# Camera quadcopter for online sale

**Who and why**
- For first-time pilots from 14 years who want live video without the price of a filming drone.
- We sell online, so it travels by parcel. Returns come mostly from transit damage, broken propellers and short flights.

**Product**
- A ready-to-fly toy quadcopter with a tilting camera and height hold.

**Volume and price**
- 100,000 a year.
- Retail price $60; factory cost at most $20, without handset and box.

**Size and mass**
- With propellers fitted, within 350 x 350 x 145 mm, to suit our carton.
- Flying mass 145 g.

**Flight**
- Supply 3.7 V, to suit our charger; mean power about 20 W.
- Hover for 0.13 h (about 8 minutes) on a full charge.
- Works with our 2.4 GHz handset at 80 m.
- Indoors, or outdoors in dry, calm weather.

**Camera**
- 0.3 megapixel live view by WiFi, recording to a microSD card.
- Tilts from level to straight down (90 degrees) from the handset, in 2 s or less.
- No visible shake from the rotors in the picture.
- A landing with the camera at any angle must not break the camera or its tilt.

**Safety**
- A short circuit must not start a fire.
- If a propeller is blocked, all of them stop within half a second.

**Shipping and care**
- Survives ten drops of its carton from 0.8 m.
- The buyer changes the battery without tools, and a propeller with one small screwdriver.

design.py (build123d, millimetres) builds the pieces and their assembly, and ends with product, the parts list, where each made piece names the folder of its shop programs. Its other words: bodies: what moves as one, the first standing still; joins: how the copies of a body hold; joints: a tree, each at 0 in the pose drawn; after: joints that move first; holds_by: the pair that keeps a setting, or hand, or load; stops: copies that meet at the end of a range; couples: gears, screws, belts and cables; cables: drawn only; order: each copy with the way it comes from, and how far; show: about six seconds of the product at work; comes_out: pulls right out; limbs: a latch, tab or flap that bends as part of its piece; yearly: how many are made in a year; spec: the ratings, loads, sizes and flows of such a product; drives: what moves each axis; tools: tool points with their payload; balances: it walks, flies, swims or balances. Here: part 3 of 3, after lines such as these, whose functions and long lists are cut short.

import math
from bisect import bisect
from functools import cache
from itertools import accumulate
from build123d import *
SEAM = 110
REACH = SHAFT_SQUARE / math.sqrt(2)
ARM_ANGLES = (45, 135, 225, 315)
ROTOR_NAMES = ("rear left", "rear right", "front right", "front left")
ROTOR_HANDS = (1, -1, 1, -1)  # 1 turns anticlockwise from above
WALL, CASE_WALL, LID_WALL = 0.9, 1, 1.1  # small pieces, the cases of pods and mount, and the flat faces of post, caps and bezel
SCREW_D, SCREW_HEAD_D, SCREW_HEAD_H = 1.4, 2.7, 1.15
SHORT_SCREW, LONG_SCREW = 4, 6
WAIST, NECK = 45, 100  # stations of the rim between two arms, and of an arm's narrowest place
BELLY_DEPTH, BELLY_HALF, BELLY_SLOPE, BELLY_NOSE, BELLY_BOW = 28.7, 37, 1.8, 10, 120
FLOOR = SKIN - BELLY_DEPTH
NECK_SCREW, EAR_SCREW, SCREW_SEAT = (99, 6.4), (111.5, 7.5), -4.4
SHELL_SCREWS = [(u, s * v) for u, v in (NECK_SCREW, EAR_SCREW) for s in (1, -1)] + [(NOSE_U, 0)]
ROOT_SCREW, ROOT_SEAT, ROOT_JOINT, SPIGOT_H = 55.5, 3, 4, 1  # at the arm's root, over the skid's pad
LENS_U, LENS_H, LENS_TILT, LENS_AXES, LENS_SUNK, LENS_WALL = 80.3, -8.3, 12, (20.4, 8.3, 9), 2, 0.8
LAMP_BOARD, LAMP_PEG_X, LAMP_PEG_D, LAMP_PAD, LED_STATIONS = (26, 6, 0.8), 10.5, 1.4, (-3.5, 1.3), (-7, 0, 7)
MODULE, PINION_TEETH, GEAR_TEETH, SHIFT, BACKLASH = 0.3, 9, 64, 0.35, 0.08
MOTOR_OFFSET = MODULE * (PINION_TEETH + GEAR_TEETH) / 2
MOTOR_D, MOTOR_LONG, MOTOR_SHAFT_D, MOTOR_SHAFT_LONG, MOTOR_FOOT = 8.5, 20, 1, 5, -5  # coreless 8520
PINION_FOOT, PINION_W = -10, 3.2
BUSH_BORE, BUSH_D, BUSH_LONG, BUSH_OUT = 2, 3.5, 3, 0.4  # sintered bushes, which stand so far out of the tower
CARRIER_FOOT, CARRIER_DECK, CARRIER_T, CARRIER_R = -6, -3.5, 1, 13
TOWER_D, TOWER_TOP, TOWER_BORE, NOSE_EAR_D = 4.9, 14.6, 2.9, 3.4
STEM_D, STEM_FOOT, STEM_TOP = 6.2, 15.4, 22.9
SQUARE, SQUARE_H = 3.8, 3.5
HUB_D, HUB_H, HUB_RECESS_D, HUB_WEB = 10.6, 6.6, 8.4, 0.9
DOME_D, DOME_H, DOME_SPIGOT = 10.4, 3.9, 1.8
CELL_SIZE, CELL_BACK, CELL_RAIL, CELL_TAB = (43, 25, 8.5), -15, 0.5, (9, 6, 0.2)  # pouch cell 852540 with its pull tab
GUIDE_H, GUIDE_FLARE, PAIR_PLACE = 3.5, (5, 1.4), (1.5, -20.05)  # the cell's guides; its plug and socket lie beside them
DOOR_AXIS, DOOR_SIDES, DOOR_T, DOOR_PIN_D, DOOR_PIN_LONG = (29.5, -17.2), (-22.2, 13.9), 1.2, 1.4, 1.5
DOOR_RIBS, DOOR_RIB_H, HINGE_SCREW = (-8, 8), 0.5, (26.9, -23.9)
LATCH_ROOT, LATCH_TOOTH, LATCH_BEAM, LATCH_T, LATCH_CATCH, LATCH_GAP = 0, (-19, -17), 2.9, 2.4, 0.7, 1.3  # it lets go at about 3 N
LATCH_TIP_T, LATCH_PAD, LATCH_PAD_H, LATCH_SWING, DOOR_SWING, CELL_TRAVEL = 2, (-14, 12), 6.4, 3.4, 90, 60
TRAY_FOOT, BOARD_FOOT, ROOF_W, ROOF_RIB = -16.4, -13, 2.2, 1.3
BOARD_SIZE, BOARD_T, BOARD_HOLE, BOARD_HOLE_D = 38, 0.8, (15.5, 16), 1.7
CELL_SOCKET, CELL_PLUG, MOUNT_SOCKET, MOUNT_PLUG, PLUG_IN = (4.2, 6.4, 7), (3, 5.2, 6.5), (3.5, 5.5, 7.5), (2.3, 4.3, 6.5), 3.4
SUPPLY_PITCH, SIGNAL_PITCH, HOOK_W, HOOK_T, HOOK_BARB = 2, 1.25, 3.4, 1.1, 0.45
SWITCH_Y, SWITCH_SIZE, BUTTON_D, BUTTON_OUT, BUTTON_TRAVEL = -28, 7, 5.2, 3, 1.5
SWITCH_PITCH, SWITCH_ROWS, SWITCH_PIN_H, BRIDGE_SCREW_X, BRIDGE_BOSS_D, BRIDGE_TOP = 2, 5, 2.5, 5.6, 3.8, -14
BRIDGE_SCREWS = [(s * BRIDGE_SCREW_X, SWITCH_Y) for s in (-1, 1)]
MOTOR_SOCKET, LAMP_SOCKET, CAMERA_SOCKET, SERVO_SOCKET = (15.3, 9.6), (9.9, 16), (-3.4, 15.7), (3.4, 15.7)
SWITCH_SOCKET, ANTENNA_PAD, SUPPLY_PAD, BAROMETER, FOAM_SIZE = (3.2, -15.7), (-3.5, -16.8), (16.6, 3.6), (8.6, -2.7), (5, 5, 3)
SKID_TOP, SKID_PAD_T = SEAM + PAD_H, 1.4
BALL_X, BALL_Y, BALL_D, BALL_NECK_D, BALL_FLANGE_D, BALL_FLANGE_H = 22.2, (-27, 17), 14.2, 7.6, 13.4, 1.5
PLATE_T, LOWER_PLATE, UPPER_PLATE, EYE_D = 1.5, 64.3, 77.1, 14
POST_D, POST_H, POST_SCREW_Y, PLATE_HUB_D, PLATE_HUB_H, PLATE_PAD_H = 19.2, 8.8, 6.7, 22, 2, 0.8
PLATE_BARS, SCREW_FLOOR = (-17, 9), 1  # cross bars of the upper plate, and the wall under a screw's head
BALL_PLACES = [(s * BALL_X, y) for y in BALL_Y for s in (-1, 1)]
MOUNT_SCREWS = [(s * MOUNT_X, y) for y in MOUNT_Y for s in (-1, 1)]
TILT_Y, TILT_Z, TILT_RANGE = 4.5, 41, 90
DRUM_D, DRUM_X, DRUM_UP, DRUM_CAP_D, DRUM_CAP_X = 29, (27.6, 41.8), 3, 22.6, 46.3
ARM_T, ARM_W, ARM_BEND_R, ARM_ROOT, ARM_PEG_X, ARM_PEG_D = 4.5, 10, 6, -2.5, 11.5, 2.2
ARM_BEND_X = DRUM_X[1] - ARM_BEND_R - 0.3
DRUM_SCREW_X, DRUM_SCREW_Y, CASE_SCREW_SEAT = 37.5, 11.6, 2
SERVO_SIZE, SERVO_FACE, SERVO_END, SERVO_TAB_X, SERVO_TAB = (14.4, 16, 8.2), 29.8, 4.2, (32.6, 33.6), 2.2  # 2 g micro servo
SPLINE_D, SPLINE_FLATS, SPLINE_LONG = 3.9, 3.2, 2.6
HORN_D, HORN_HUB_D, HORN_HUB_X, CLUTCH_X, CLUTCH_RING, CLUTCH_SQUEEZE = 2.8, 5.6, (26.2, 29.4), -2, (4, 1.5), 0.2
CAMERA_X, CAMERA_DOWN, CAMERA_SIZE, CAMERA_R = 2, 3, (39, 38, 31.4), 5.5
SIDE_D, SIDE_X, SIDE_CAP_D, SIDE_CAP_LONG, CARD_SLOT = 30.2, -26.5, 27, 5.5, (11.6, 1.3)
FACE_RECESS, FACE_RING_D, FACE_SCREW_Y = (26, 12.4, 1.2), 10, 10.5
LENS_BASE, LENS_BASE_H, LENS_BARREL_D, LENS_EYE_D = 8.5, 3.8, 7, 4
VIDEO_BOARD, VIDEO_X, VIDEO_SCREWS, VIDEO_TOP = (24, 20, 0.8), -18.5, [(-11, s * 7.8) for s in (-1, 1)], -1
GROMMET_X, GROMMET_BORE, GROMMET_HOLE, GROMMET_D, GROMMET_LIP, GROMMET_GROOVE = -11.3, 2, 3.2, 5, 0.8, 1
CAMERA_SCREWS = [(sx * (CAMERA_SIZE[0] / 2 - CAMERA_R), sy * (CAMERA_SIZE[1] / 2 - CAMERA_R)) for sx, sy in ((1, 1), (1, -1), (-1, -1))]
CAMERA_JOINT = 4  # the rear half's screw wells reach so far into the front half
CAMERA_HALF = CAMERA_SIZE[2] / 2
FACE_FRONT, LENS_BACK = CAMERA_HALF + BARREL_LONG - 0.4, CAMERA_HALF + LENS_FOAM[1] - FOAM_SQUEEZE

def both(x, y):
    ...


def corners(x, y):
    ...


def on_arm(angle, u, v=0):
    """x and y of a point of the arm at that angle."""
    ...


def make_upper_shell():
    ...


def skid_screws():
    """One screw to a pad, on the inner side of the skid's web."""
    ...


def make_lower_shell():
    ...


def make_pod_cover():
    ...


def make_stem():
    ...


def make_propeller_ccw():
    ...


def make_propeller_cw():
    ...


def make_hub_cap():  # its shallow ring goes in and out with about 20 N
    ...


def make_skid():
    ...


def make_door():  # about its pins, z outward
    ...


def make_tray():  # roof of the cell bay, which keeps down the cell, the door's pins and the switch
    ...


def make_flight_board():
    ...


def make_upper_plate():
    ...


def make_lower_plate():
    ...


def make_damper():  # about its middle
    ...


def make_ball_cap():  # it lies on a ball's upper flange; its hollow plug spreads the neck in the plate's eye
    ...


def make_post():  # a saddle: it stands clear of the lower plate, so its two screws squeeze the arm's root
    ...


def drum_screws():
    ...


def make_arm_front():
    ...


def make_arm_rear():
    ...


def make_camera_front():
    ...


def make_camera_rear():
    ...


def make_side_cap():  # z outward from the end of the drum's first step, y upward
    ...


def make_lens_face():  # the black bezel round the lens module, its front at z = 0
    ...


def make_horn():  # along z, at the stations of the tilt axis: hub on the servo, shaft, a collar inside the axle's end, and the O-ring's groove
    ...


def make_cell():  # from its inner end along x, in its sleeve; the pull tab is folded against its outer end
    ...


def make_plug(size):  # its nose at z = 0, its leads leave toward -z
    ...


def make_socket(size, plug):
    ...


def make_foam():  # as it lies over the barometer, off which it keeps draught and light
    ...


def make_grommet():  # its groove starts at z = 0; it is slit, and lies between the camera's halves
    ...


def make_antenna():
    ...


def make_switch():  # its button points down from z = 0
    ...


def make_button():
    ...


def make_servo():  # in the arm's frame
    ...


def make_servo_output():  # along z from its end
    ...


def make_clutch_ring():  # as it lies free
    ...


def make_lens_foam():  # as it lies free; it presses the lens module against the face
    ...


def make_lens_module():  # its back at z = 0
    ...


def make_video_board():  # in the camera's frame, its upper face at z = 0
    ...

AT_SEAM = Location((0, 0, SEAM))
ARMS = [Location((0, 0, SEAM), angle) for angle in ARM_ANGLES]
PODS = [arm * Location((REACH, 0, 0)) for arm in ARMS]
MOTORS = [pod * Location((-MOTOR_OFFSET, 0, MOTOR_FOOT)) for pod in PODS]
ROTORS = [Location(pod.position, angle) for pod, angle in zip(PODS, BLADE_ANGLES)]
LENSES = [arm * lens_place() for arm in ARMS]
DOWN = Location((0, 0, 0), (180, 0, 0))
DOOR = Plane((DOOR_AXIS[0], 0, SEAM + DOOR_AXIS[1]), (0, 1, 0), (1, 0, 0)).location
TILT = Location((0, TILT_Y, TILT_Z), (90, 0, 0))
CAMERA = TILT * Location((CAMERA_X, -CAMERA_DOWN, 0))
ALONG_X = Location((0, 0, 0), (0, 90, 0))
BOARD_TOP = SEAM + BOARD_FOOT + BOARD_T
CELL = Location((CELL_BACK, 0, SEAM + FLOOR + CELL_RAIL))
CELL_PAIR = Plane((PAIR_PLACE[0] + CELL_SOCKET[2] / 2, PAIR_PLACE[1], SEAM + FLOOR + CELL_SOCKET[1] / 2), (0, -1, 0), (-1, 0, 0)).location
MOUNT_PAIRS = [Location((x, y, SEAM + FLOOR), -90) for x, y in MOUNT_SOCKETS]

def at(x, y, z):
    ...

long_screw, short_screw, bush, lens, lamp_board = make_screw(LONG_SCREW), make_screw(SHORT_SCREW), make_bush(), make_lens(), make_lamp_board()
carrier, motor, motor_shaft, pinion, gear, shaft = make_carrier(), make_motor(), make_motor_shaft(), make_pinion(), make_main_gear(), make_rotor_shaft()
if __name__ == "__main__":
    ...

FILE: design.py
    cover, stem, hub_cap, skid, damper, ball_cap = make_pod_cover(), make_stem(), make_hub_cap(), make_skid(), make_damper(), make_ball_cap()
    ccw, cw = make_propeller_ccw(), make_propeller_cw()
    assembly = Compound(children=[
        AT_SEAM * make_lower_shell(),  # Lower shell-1
        AT_SEAM * make_upper_shell(),  # Upper shell-1

        *[arm * at(u, v, SCREW_SEAT) * DOWN * long_screw for arm in ARMS for u, v in SHELL_SCREWS],  # Shell screw
        *[arm * at(ROOT_SCREW, 0, ROOT_SEAT) * DOWN * long_screw for arm in ARMS],  # Root screw
        *[place * lens for place in LENSES],  # Lamp lens
        *[place * DOWN * lamp_board for place in LENSES[:2]],  # Blue lamp board
        *[place * DOWN * lamp_board for place in LENSES[2:]],  # Red lamp board
        *[pod * carrier for pod in PODS],  # Motor carrier
        *[pod * at(0, 0, CARRIER_FOOT - BUSH_OUT) * bush for pod in PODS],  # Lower bush
        *[pod * at(0, 0, TOWER_TOP + BUSH_OUT) * DOWN * bush for pod in PODS],  # Upper bush
        *[place * motor for place in MOTORS],  # Motor
        *[place * motor_shaft for place in MOTORS],  # Motor shaft
        *[pod * at(-MOTOR_OFFSET, 0, PINION_FOOT) * pinion for pod in PODS],  # Pinion
        *[pod * shaft for pod in PODS],  # Rotor shaft
        *[pod * gear for pod in PODS],  # Main gear
        *[pod * cover for pod in PODS],  # Pod cover
        *[rotor * stem for rotor in ROTORS],  # Propeller stem
        *[rotor * at(0, 0, STEM_TOP) * ccw for rotor in ROTORS[0::2]],  # Anticlockwise propeller
        *[rotor * at(0, 0, STEM_TOP) * cw for rotor in ROTORS[1::2]],  # Clockwise propeller
        *[rotor * at(0, 0, STEM_TOP + SQUARE_H + HUB_WEB) * short_screw for rotor in ROTORS],  # Propeller screw
        *[rotor * at(0, 0, STEM_TOP + HUB_H) * hub_cap for rotor in ROTORS],  # Hub cap
        at(0, SWITCH_Y, SEAM + FLOOR) * make_switch(),  # Power switch-1
        at(0, SWITCH_Y, SEAM + FLOOR) * make_button(),  # Power button-1
        DOOR * make_door(),  # Battery door-1
        CELL * make_cell(),  # Battery-1
        CELL_PAIR * at(0, 0, PLUG_IN) * make_plug(CELL_PLUG),  # Battery plug-1
        CELL_PAIR * make_socket(CELL_SOCKET, CELL_PLUG),  # Battery socket-1
        *[pair * at(0, 0, PLUG_IN) * make_plug(MOUNT_PLUG) for pair in MOUNT_PAIRS],  # Mount plug
        *[pair * make_socket(MOUNT_SOCKET, MOUNT_PLUG) for pair in MOUNT_PAIRS],  # Mount socket
        AT_SEAM * make_tray(),  # Bay roof-1
        *[at(x, y, SEAM + BRIDGE_TOP) * long_screw for x, y in BRIDGE_SCREWS],  # Bridge screw
        at(*HINGE_SCREW, SEAM + TRAY_FOOT + WALL) * long_screw,  # Hinge screw-1
        at(0, 0, SEAM + BOARD_FOOT) * make_flight_board(),  # Flight board-1
        at(*ANTENNA_PAD, BOARD_TOP) * make_antenna(),  # Antenna-1
        at(*BAROMETER, BOARD_TOP) * make_foam(),  # Barometer foam-1
        *[at(x, y, BOARD_TOP) * long_screw for x, y in corners(*BOARD_HOLE)],  # Board screw
        *[Location((0, 0, 0), angle) * skid for angle in (0, 180)],  # Skid
        *[at(x, y, SKID_TOP - SKID_PAD_T + 0.04) * DOWN * long_screw for x, y in skid_screws()],  # Skid screw
        at(0, 0, UPPER_PLATE) * make_upper_plate(),  # Upper damper plate-1
        *[at(x, y, SEAM - BELLY_DEPTH - SCREW_FLOOR) * DOWN * long_screw for x, y in MOUNT_SCREWS],  # Mount screw
        *[at(x, y, (UPPER_PLATE + LOWER_PLATE + PLATE_T) / 2) * damper for x, y in BALL_PLACES],  # Damper ball
        *[at(x, y, UPPER_PLATE + PLATE_T + BALL_FLANGE_H) * ball_cap for x, y in BALL_PLACES],  # Ball cap
        at(0, 0, LOWER_PLATE) * make_lower_plate(),  # Lower damper plate-1
        at(0, TILT_Y, LOWER_PLATE + PLATE_T) * make_post(),  # Centre post-1
        *[at(0, TILT_Y + y, LOWER_PLATE + PLATE_T + ARM_T + SCREW_FLOOR) * long_screw for _, y in both(0, POST_SCREW_Y)],  # Post screw
        TILT * make_arm_front(),  # Camera arm front-1
        TILT * make_arm_rear(),  # Camera arm rear-1
        *[TILT * at(x, y, CASE_SCREW_SEAT) * long_screw for x, y in drum_screws()],  # Drum screw
        TILT * make_servo(),  # Tilt servo-1
        TILT * at(SERVO_FACE - SPLINE_LONG, 0, 0) * ALONG_X * make_servo_output(),  # Servo output-1
        TILT * ALONG_X * make_horn(),  # Servo horn-1
        TILT * at(CLUTCH_X, 0, 0) * ALONG_X * make_clutch_ring(),  # Clutch ring-1
        CAMERA * make_camera_front(),  # Camera front-1
        CAMERA * make_camera_rear(),  # Camera rear-1
        CAMERA * at(GROMMET_X, CAMERA_SIZE[1] / 2, 0) * Rotation(90, 0, 0) * make_grommet(),  # Grommet-1
        *[CAMERA * at(x, y, CAMERA_JOINT - SCREW_FLOOR) * DOWN * long_screw for x, y in CAMERA_SCREWS],  # Camera screw
        CAMERA * at(SIDE_X, 0, 0) * ALONG_X.inverse() * make_side_cap(),  # Side cap-1
        CAMERA * at(0, 0, FACE_FRONT) * make_lens_face(),  # Lens face-1
        *[CAMERA * at(x, y, CAMERA_HALF - CASE_WALL) * DOWN * long_screw for x, y in both(0, FACE_SCREW_Y)],  # Face screw
        CAMERA * at(0, 0, CAMERA_HALF) * make_lens_foam(),  # Sensor foam-1
        CAMERA * at(0, 0, LENS_BACK) * make_lens_module(),  # Lens module-1
        CAMERA * at(0, 0, VIDEO_TOP) * make_video_board(),  # Video board-1
        *[CAMERA * at(x, y, VIDEO_TOP) * short_screw for x, y in VIDEO_SCREWS],  # Video board screw
    ])


# ================================================================ Wiring
UP, FALL, INWARD, FRONT, BACK = (0, 0, 1), (0, 0, -1), (-1, 0, 0), (0, -1, 0), (0, 1, 0)
X, Y, Z = (1, 0, 0), (0, 1, 0), (0, 0, 1)


def spot(place, point, way, body="frame"):
    """A point of a cable's run and its direction there, given in the frame of that place."""
    start = (place * Location(point)).position
    return [body, list(start), list((place * Location(Vector(point) + Vector(way))).position - start)]


def on_board(x, y, high=0, way=FALL):
    return ["frame", [x, y, BOARD_TOP + high], list(way)]


def wire(d, colour, *run):
    return {"d": d, "finish": f"{colour} rubber", "through": list(run)}


def arm_wires(k):
    """A motor's pair, out of its end cap and down beside the can, and a lamp's pair; both run inside the arm to their sockets."""
    arm, top, motor = ARMS[k], MOTOR_FOOT + MOTOR_LONG, REACH - MOTOR_OFFSET
    sx, sy = (math.copysign(1, c) for c in on_arm(ARM_ANGLES[k], 1))
    hand, wires = -sx * sy, []
    for s, colour in zip((1, -1), ("red", "blue") if ROTOR_HANDS[k] < 0 else ("white", "black")):
        v, aside = hand * s * 0.55, hand * (4 + s * 0.55)
        x, y = sx * MOTOR_SOCKET[0], sy * (MOTOR_SOCKET[1] - s * SUPPLY_PITCH / 2)
        wires.append(wire(0.8, colour, spot(arm, (motor + 0.7, v, top), UP), spot(arm, (motor - 2.05, v, top + 2.9), INWARD), spot(arm, (motor - 4.8, v, top), FALL),
                          spot(arm, (motor - 6, v, 7), (-0.3, 0, -1)), spot(arm, (motor - 12, v, 2.5), INWARD), spot(arm, (LENS_U + 12, aside, 2), INWARD),
                          spot(arm, (WAIST - 15, aside, 1), INWARD), on_board(x, y, 7), on_board(x, y)))
    for s, colour in zip((1, -1), ("red", "black")):
        x, y = sx * LAMP_SOCKET[0] + sy * s * SIGNAL_PITCH / 2, sy * LAMP_SOCKET[1]
        aside = -hand * 4 - s * 0.5
        wires.append(wire(0.6, colour, spot(LENSES[k], (LAMP_PAD[0], -s * LAMP_PAD[1], 0), UP), spot(arm, (LENS_U - 9, aside, -3), INWARD),
                          spot(arm, (WAIST - 15, aside, -1), INWARD), on_board(x, y, 6), on_board(x, y)))
    return wires


def supply_wires():
    """Cell to its plug, and socket to the flight board: both run beside the cell's way. The socket's lead doubles back over the pair
    and rises just inside the doorway, so it unrolls as the pair comes out with the cell. Then the power switch's pair."""
    wires, aside, turn = [], PAIR_PLACE[1], CELL_SIZE[0] - 3
    for s, colour in ((1, "red"), (-1, "black")):
        pin, high, o = s * SUPPLY_PITCH / 2, GUIDE_H + 1.6 + s * 0.8, s * 0.8
        wires.append(wire(1.2, colour, spot(CELL, (turn, -CELL_SIZE[1] / 2, high), FRONT, "cell"), spot(CELL, (turn, aside + 4, high), FRONT, "cell"),
                          spot(CELL, (turn - 4, aside, high), INWARD, "cell"), spot(CELL_PAIR, (0, pin, PLUG_IN - CELL_PLUG[2]), UP)))
        pad_x, pad_y = SUPPLY_PAD[0], s * SUPPLY_PAD[1]
        wires.append(wire(1.2, colour, spot(CELL_PAIR, (0, pin, CELL_SOCKET[2]), UP), on_board(pin - 7.2, aside, -7.2, UP), on_board(-2, aside, -2 - pin, X),
                          on_board(12, aside, -6 - o, X), on_board(20, aside, -6 - o, X), on_board(25.8 + o, -15, -1.5, (0, 1, 1.3)),
                          on_board(pad_x + 4.5 + o, pad_y - 4.5 - o, 11 + o, (-1, 1.2, 0)), on_board(pad_x, pad_y, 5), on_board(pad_x, pad_y)))
        x, tag, row = SWITCH_SOCKET[0] + s * SIGNAL_PITCH / 2, (s + 1) * SWITCH_PITCH / 2, SWITCH_Y - SWITCH_ROWS / 2
        wires.append(wire(0.7, "red", spot(AT_SEAM, (tag, row, FLOOR + SWITCH_SIZE + SWITCH_PIN_H), UP), on_board(tag, row, 4, UP),
                          on_board((tag + x) / 2, (row + SWITCH_SOCKET[1]) / 2, 12, Y), on_board(x, SWITCH_SOCKET[1], 6), on_board(x, SWITCH_SOCKET[1])))
    return wires


def mount_wires(colour, socket, pair, k, *run):
    """A wire of the servo or the video module: from its pin on the board to its socket in the belly, and from its own plug onward."""
    way, (x, y, _) = k * SIGNAL_PITCH, pair.position
    inner = wire(0.6, colour, on_board(socket[0] + way, socket[1], 0, UP), on_board(socket[0] + way, socket[1], 6, UP),
                 on_board(x + way, (socket[1] + y) / 2, 8.7, Y), on_board(x + way, y, 6), spot(pair, (0, way, MOUNT_SOCKET[2]), FALL))
    return [inner, wire(0.6, colour, spot(pair, (0, way, PLUG_IN - MOUNT_PLUG[2]), FALL), *run)]


def servo_wires():
    """The servo's three wires: round the post, through it and along the hollow arm."""
    arm_z, bend_r, home, wires = LOWER_PLATE + PLATE_T + ARM_T / 2, ARM_BEND_R + ARM_T / 2, Location(), []
    for k, colour in zip((1, 0, -1), ("orange", "red", "brown")):
        o = k * 0.7
        wires += mount_wires(colour, SERVO_SOCKET, MOUNT_PAIRS[1], k, spot(home, (-1, 19.5 - o * 0.6, 72 - o), (-1, -0.3, -0.35)),
                             spot(home, (o * 0.6 - 8.5, 15.5 - o, 69.5), (-0.8, -0.7, -0.2)), spot(home, (o - 12.6, TILT_Y + o + 4.5, arm_z + 0.5), (0, -1, -0.1)),
                             spot(home, (-8.8, TILT_Y + o, arm_z), X), spot(home, (ARM_BEND_X, TILT_Y + o, arm_z), X),
                             spot(home, (ARM_BEND_X + bend_r, TILT_Y + o, arm_z - bend_r), FALL),
                             spot(TILT, (SERVO_FACE + SERVO_SIZE[0] - 0.8, SERVO_SIZE[1] - SERVO_END, -o), (0, -1, 0)))
    return wires


def camera_wires():
    """The video module's flat lead, which rises beside the post and has a loop between the plates for the tilt; the lens's ribbon,
    whose loop lets the camera's halves lie apart while it is plugged in; and the module's antenna lead."""
    home, top, wires = Location(), CAMERA_SIZE[1] / 2, []
    inside = lambda point, way: spot(CAMERA, point, way, "camera")
    for k, colour in zip((1, 0, -1), ("yellow", "red", "black")):
        o, x = k * 0.65, k * 0.65 - 13.4
        loop = (((o - 7.5, 17.5 - o, 75), (-0.7, -0.7, -0.15)), ((x, 7, 74.5), FRONT), ((x, -7, 74.5), FRONT), ((x, -9.7, 71.8), FALL), ((x, -7, 69.1), BACK),
                ((x, -2, 69), BACK), ((x, 1.5, 65.5), (0, 0.2, -1)))
        wires += mount_wires(colour, CAMERA_SOCKET, MOUNT_PAIRS[0], k, *(spot(home, *point) for point in loop),
                             inside((GROMMET_X + o - 2, top + 4, 1), (0.7, -0.7, -0.3)), inside((GROMMET_X + o, top + GROMMET_LIP, 0), FRONT),
                             inside((GROMMET_X + o, top - 2, 0), FRONT), inside((o - 15, 11.3, 3), (-0.6, -0.8, 0)), inside((o - 17, 8.5, VIDEO_TOP), FALL))
    loop = (((-LENS_BASE / 2, 0, LENS_BACK + 0.5), INWARD), ((-7.6, 0, 14.5), (-0.5, 0, -1)), ((-13, 0, 9.5), (-1, 0, -0.2)), ((-27, 0, 8.6), INWARD),
            ((-29.6, 0, 6), FALL), ((-27, 0, 3.4), X), ((-11, 0, 4.6), X), ((-8.2, 0, 2), FALL), ((-8.2, 0, VIDEO_TOP + 1.8), FALL))
    ribbon = wire(0.3, "brown", *(inside(*point) for point in loop))
    wifi = wire(0.8, "black", inside((-7.7, 8.5, VIDEO_TOP), Z), inside((-7.2, 12, 2.5), Y), inside((-2.5, 20, 0.5), X), inside((4, 20, 0), X))
    return [*wires, ribbon, wifi]


# ================================================================ Product
def copies(name, count):
    return [f"{name}-{k + 1}" for k in range(count)]


def propeller(k):
    return f"{'Anticlockwise' if ROTOR_HANDS[k] > 0 else 'Clockwise'} propeller-{k // 2 + 1}"


def put(names, way=None, travel=30, **more):
    return {"put": [names] if isinstance(names, str) else names, **({"from": list(way), "travel": travel} if way else {}), **more}


def drive_steps(n):
    """One drive, built aside: bushes, motor with pinion, shaft with gear, stem and cover."""
    return {"group": f"drive {n}", "steps": [
        put(f"Motor carrier-{n}"), put(f"Lower bush-{n}", FALL, 8), put(f"Upper bush-{n}", UP, 8),
        {"group": f"motor {n}", "steps": [put([f"Motor-{n}", f"Motor shaft-{n}"]), put(f"Pinion-{n}", FALL, 8)]}, put(f"@motor {n}", UP),
        {"group": f"shaft {n}", "steps": [put(f"Rotor shaft-{n}"), put(f"Main gear-{n}", UP, 35)]}, put(f"@shaft {n}", FALL, 35),
        put(f"Propeller stem-{n}", UP, 10), put(f"Pod cover-{n}", UP, 25)]}


def moulded(folder, material, finish, **more):
    return {"folder": folder, "material": material, "finish": finish, **more}


WHITE, SILVER = "white plastic", "silver paint"
MOTOR = "coreless brushed motor 8520, 3.7 V 2 A, 17000 rpm/V, 0.4 ohm, 1 mm shaft with knurled end"
SERVO = "micro servo 2 g, 3.7 V 0.2 A, 0.03 N m"
SWITCH = "latching push switch 7 x 7 with round cap, 12 V 1 A"
ROTOR_RPM = 5900
each = range(len(ARM_ANGLES))

product = {
    "name": "Camera quadcopter",
    "yearly": 100000,
    "balances": True,
    "pieces": {
        "Lower shell": moulded("lower_shell", "ABS", WHITE),
        "Upper shell": moulded("upper_shell", "ABS", WHITE),
        "Lamp lens": moulded("lamp_lens", "PP", "#e6e6e6 translucent plastic"),
        "Blue lamp board": {"folder": "blue_lamp_board", "material": "FR4", "finish": WHITE},
        "Red lamp board": {"folder": "red_lamp_board", "material": "FR4", "finish": WHITE},
        "Motor carrier": moulded("motor_carrier", "PA6", WHITE),
        "Pinion": moulded("pinion", "PA6", WHITE),
        "Main gear": moulded("main_gear", "acetal (POM)", WHITE),
        "Rotor shaft": {"folder": "rotor_shaft", "material": "bolt steel 23MnB4", "finish": "nickel"},
        "Pod cover": moulded("pod_cover", "ABS", WHITE),
        "Propeller stem": moulded("propeller_stem", "PA6", WHITE),
        "Anticlockwise propeller": moulded("propeller_ccw", "PP", WHITE),
        "Clockwise propeller": moulded("propeller_cw", "PP", WHITE),
        "Hub cap": moulded("hub_cap", "ABS", "chrome"),
        "Battery door": moulded("battery_door", "ABS", WHITE),
        "Bay roof": moulded("bay_roof", "ABS", WHITE),
        "Flight board": {"folder": "flight_board", "material": "FR4", "finish": "green plastic"},
        "Skid": moulded("skid", "PP", WHITE),
        "Upper damper plate": moulded("upper_plate", "ABS", SILVER),
        "Lower damper plate": moulded("lower_plate", "ABS", SILVER),
        "Damper ball": moulded("damper_ball", "silicone", "black rubber"),  # 30 Shore A
        "Ball cap": moulded("ball_cap", "ABS", SILVER),
        "Centre post": moulded("centre_post", "ABS", SILVER),
        "Camera arm front": moulded("arm_front", "ABS", SILVER),
        "Camera arm rear": moulded("arm_rear", "ABS", SILVER),
        "Servo horn": moulded("servo_horn", "acetal (POM)", WHITE),
        "Camera front": moulded("camera_front", "ABS", SILVER),
        "Camera rear": moulded("camera_rear", "ABS", SILVER),
        "Side cap": moulded("side_cap", "ABS", SILVER),
        "Lens face": moulded("lens_face", "ABS", "black plastic"),
        "Motor": {"bought": MOTOR, "material": "steel", "finish": "nickel", "grams": 4.75},
        "Motor shaft": {"bought": MOTOR, "material": "steel", "finish": "steel", "grams": 0.15},
        **{f"{end} bush": {"bought": "oil-filled sintered bronze bush 2 x 3.5 x 3", "material": "sintered bronze", "finish": "brass", "grams": 0.13} for end in ("Lower", "Upper")},
        "Clutch ring": {"bought": "ORING {}x{}".format(*CLUTCH_RING)},
        "Tilt servo": {"bought": SERVO, "material": "PC", "finish": "black plastic", "grams": 1.9},
        "Servo output": {"bought": SERVO, "material": "acetal (POM)", "finish": WHITE, "grams": 0.1},
        "Power switch": {"bought": SWITCH, "material": "PA6", "finish": "black plastic", "grams": 0.4},
        "Power button": {"bought": SWITCH, "material": "ABS", "finish": WHITE, "grams": 0.1},
        "Battery": {"bought": "lithium polymer cell 852540, 3.7 V 750 mAh 25C, with protection circuit, thermistor and pull tab", "finish": "aluminium", "grams": 18},
        "Battery plug": {"bought": "keyed two-pin plug, 2.0 mm pitch, solid pins, 9 A", "material": "PA6", "finish": WHITE, "grams": 0.15},
        "Battery socket": {"bought": "keyed two-pin socket, 2.0 mm pitch, solid pins, 9 A", "material": "PA6", "finish": WHITE, "grams": 0.2},
        "Mount plug": {"bought": "keyed three-pin plug, 1.25 mm pitch, 1 A", "material": "PA6", "finish": WHITE, "grams": 0.05},
        "Mount socket": {"bought": "keyed three-pin socket, 1.25 mm pitch, 1 A", "material": "PA6", "finish": WHITE, "grams": 0.1},
        "Grommet": {"bought": "slit rubber grommet, bore 2, for a hole of 3.2 in a wall of 1", "material": "rubber", "finish": "black rubber", "grams": 0.04},
        "Barometer foam": {"bought": "self-adhesive open-cell foam pad 5 x 5 x 3", "material": "foam", "finish": "black rubber", "grams": 0.01},
        "Sensor foam": {"bought": "self-adhesive foam pad 8 x 8 x 1", "material": "foam", "finish": "black rubber", "grams": 0.01},
        "Antenna": {"bought": "wire antenna 2.4 GHz, 31 mm", "material": "copper", "finish": WHITE, "grams": 0.05},
        "Lens module": {"bought": "camera lens module 0.3 MP with ribbon", "finish": "black plastic", "grams": 0.5},
        "Video board": {"bought": "WiFi video module 3.7 V 1 W, with push-push microSD holder and lead", "finish": "green plastic", "grams": 2},
        **{f"{use} screw": {"bought": f"TAPPING {SCREW_D}x{LONG_SCREW}"} for use in ("Shell", "Root", "Bridge", "Hinge", "Board", "Skid", "Mount", "Post", "Drum", "Camera", "Face")},
        **{f"{use} screw": {"bought": f"TAPPING {SCREW_D}x{SHORT_SCREW}"} for use in ("Propeller", "Video board")},
    },
    "bodies": {
        "frame": ["Lower shell-1"],
        **{f"{name} rotor": [propeller(k), *(f"{piece}-{k + 1}" for piece in ("Rotor shaft", "Main gear", "Propeller stem", "Propeller screw", "Hub cap"))]
           for k, name in enumerate(ROTOR_NAMES)},
        **{f"{name} motor": [f"Motor shaft-{k + 1}", f"Pinion-{k + 1}"] for k, name in enumerate(ROTOR_NAMES)},
        "camera": ["Camera front-1", "Camera rear-1", "Side cap-1", "Lens face-1", "Lens module-1", "Video board-1", "Grommet-1", "Servo output-1", "Servo horn-1",
                   "Clutch ring-1", "Sensor foam-1", *copies("Camera screw", 3), *copies("Face screw", 2), *copies("Video board screw", 2)],
        "door": ["Battery door-1"],
        "cell": ["Battery-1"],
        "button": ["Power button-1"],
    },
    "joins": [
        *([f"{a}-{k + 1}", f"{b}-{k + 1}", "press"] for k in each for a, b in (
            ("Lower bush", "Motor carrier"), ("Upper bush", "Motor carrier"), ("Motor", "Motor carrier"), ("Pinion", "Motor shaft"),
            ("Main gear", "Rotor shaft"), ("Propeller stem", "Rotor shaft"))),
        *([f"Hub cap-{k + 1}", propeller(k), "press"] for k in each),
        *([ball, plate, "snap"] for ball in copies("Damper ball", 4) for plate in ("Upper damper plate-1", "Lower damper plate-1")),
        *([f"Ball cap-{k + 1}", f"Damper ball-{k + 1}", "press"] for k in each),
        *([socket, "Lower shell-1", "snap"] for socket in copies("Mount socket", 2)),
        ["Servo horn-1", "Servo output-1", "press"],
        *(["Clutch ring-1", half, "clamp"] for half in ("Camera front-1", "Camera rear-1")),
        ["Antenna-1", "Flight board-1", "solder"], ["Barometer foam-1", "Flight board-1", "glue"], ["Sensor foam-1", "Camera front-1", "glue"],
        *([f"{use} plug-{n}", f"{use} socket-{n}", "press"] for use, n in (("Battery", 1), ("Mount", 1), ("Mount", 2))),  # plugged in, and pulled out by hand
        ["Battery socket-1", "Lower shell-1", "rests"],  # the pair lies in its pocket beside the cell, on its leads
    ],
    "joints": [
        *({"name": f"{name} rotor", "type": "hinge", "on": "frame", "moves": f"{name} rotor", "at": list(pod.position), "axis": Z} for name, pod in zip(ROTOR_NAMES, PODS)),
        *({"name": f"{name} motor", "type": "hinge", "on": "frame", "moves": f"{name} motor", "at": list(place.position), "axis": Z} for name, place in zip(ROTOR_NAMES, MOTORS)),
        {"name": "tilt", "type": "hinge", "on": "frame", "moves": "camera", "at": [DRUM_X[0], TILT_Y, TILT_Z], "axis": X, "range": [0, TILT_RANGE]},
        {"name": "door", "type": "hinge", "on": "frame", "moves": "door", "at": list(DOOR.position), "axis": FRONT, "range": [0, DOOR_SWING],
         "after": {"latch": LATCH_SWING}, "holds_by": ["Battery door-1", "Lower shell-1"]},
        {"name": "cell", "type": "slide", "on": "frame", "moves": "cell", "at": list(CELL.position), "axis": X, "range": [0, CELL_TRAVEL], "comes_out": True,
         "after": {"door": DOOR_SWING}, "holds_by": ["Battery-1", "Battery door-1"]},
        {"name": "power", "type": "slide", "on": "frame", "moves": "button", "at": [0, SWITCH_Y, SEAM + FLOOR], "axis": Z, "range": [0, BUTTON_TRAVEL],
         "holds_by": ["Power button-1", "Power switch-1"]},
    ],
    "stops": [{"joint": "tilt", "at": end, "between": [half, "Camera arm front-1"]} for end, half in ((0, "Camera rear-1"), (TILT_RANGE, "Camera front-1"))],
    "limbs": [{"name": "latch", "of": "Battery door-1", "box": [[LATCH_TOOTH[0] - 0.5, FLOOR - DOOR_AXIS[1] - 1, -2], [LATCH_ROOT, FLOOR - DOOR_AXIS[1] + LATCH_BEAM + 0.25, LATCH_T]],
               "at": list((DOOR * at(LATCH_ROOT, FLOOR - DOOR_AXIS[1] + 0.2 + LATCH_BEAM / 2, 0)).position), "axis": INWARD, "range": [0, LATCH_SWING]}],
    "couples": [{"follows": f"{name} motor", "drive": f"{name} rotor", "ratio": -GEAR_TEETH / PINION_TEETH, "between": [f"Pinion-{k + 1}", f"Main gear-{k + 1}"]}
                for k, name in enumerate(ROTOR_NAMES)],
    "drives": [
        *({"joint": f"{name} rotor", "by": [f"Motor-{k + 1}", f"Motor shaft-{k + 1}"], "rated": 0.005, "peak": 0.007, "speed": ROTOR_RPM * 6} for k, name in enumerate(ROTOR_NAMES)),
        {"joint": "tilt", "by": ["Tilt servo-1", "Servo output-1"], "rated": 0.015, "peak": 0.02, "speed": 60},  # the clutch sets the peak
    ],
    "tools": [{"on": "Lens face-1", "at": list((CAMERA * at(0, 0, FACE_FRONT)).position), "payload_kg": 0}],
    # VBAT: the cell, 3.7 V, 5.5 A mean and 9 A peak, through its protection, its 2.0 mm plug, the 24 AWG pair to J1, the 10 A fuse F1 and the
    # main transistor Q6. The power switch (pair to J2) carries only Q6's gate current. VBAT feeds the motors.
    # VSW: VBAT behind the resettable fuse F2 (0.75 A hold, 1.5 A trip), 3.7 V, 0.6 A. It feeds lamps, servo and video module over plugs of 1 A.
    # +3V0: regulator U5, ahead of Q6 and enabled by VBAT, 3.0 V, 50 mA. It feeds controller U1, inertial sensor U2, barometer U3, radio U4 and the amplifiers, all on the flight board.
    # Motors: two of each hand, 1.25 A in hover and 2 A peak; low-side MOSFETs Q1 to Q4 with flyback diodes, 28 AWG pairs from J3 to J6; no brake or encoder.
    # Each has a shunt of 10 milliohm (R16 to R19), which an amplifier of gain 20 (U6 to U9) reads for U1, and U1 holds it to 2 A.
    # A jammed one shows 1.4 V in a pulse, against 0.4 V in flight:
    # U1 then stops all four within 0.2 s. Its firmware is not part of this design.
    # Lamps: 30 mA a board, switched by Q5, 30 AWG pairs from J7 to J10.
    # Tilt servo: 0.2 A, own driver and potentiometer, three wires from J11. Video module: 0.3 A, three wires from J12; the lens hangs on its ribbon.
    # Each of these two has its own plug in the belly, with the same order of pins. The plugs on J2 to J12 are not drawn
    # Stop: there is no stop button. The switch cuts the motors' supply through Q6; with the radio silent, the gates go low and all motors stand.
    "cables": [*(lead for k in each for lead in arm_wires(k)), *supply_wires(), *servo_wires(), *camera_wires()],
    "order": [
        put("Lower shell-1"), put(copies("Lamp lens", 4), UP),
        *(put(board, (place * at(*UP)).position - place.position) for board, place in zip(copies("Blue lamp board", 2) + copies("Red lamp board", 2), LENSES)),
        put(["Power switch-1", "Power button-1"], UP, 40), put(copies("Mount socket", 2), UP, 40),
        {"group": "cell plug", "steps": [put("Battery socket-1"), put("Battery plug-1", X, 8)]}, put("@cell plug", X, 40), put("Battery-1", X, 50),
        put("Battery door-1", UP, 40), put("Bay roof-1", UP), put([*copies("Bridge screw", 2), "Hinge screw-1"], UP),
        put("Flight board-1", UP), put(copies("Board screw", 4), UP), put(["Antenna-1", "Barometer foam-1"], UP),
        *(step for k in each for step in (drive_steps(k + 1), put(f"@drive {k + 1}", UP))),
        put("Upper shell-1", UP, 40), put(copies("Shell screw", 20), FALL, 15), put(copies("Root screw", 4), FALL, 30),
        put(copies("Skid", 2), FALL, 10), put(copies("Skid screw", 4), FALL, 15),
        {"group": "mount", "steps": [
            {"group": "horn", "steps": [put("Servo horn-1"), put("Clutch ring-1", INWARD, 6)]},
            {"group": "servo", "steps": [put(["Tilt servo-1", "Servo output-1"]), put("@horn", INWARD, 8)]},
            {"group": "drum", "steps": [put("Camera arm rear-1"), put("@servo", FRONT, 15), put("Camera arm front-1", FRONT), put(copies("Drum screw", 2), FRONT, 20)]},
            {"group": "lens", "steps": [put("Camera front-1"), put("Sensor foam-1", FRONT, 15), put("Lens module-1", FRONT, 15), put("Lens face-1", FRONT, 15),
                                        put(copies("Face screw", 2), BACK)]},
            put("Camera rear-1"), put("Side cap-1", FRONT), put("Video board-1", path=[[0, -3.2, 0], [7, 0, 0], [0, -20, 0]]), put(copies("Video board screw", 2), FRONT),
            put("Grommet-1", FRONT, 8), put("@drum", FRONT), put("@lens", FRONT), put(copies("Camera screw", 3), BACK, 30),
            put("Lower damper plate-1", path=[[0, 0, -1.3], [-70, 0, 0]]), put("Centre post-1", UP, 15), put(copies("Post screw", 2), UP, 15),
            put(copies("Damper ball", 4), UP, 15), put("Upper damper plate-1", UP, 15), put(copies("Ball cap", 4), UP, 8)]},
        put("@mount", path=[[0, 0, -10], [-4.5, 0, 0], [0, -90, 0]]), put(copies("Mount screw", 4), FALL, 15), put(copies("Mount plug", 2), FALL, 8),
        put([propeller(k) for k in each], UP, 10), put(copies("Propeller screw", 4), UP, 10), put(copies("Hub cap", 4), UP, 10),
    ],
    "show": [
        {"light": True, "seconds": 0.5},
        *({"move": {**{f"{name} rotor": hand * 360 * turns for name, hand in zip(ROTOR_NAMES, ROTOR_HANDS)}, "tilt": tilt}, "seconds": 1.8, "steady": True}
          for turns, tilt in ((2, 0), (6, TILT_RANGE), (10, 0))),
    ],
    # The rotors hover at 4850 rpm; at full throttle, with the cell's sag, they lift about 240 g at 3.7 V and 220 g at 3.5 V.
    "spec": {"grams": 145, "size": [None, None, SEAM + STEM_TOP + HUB_H + DOME_H], "volts": 3.7, "watts": 20, "run_hours": 0.13},
}
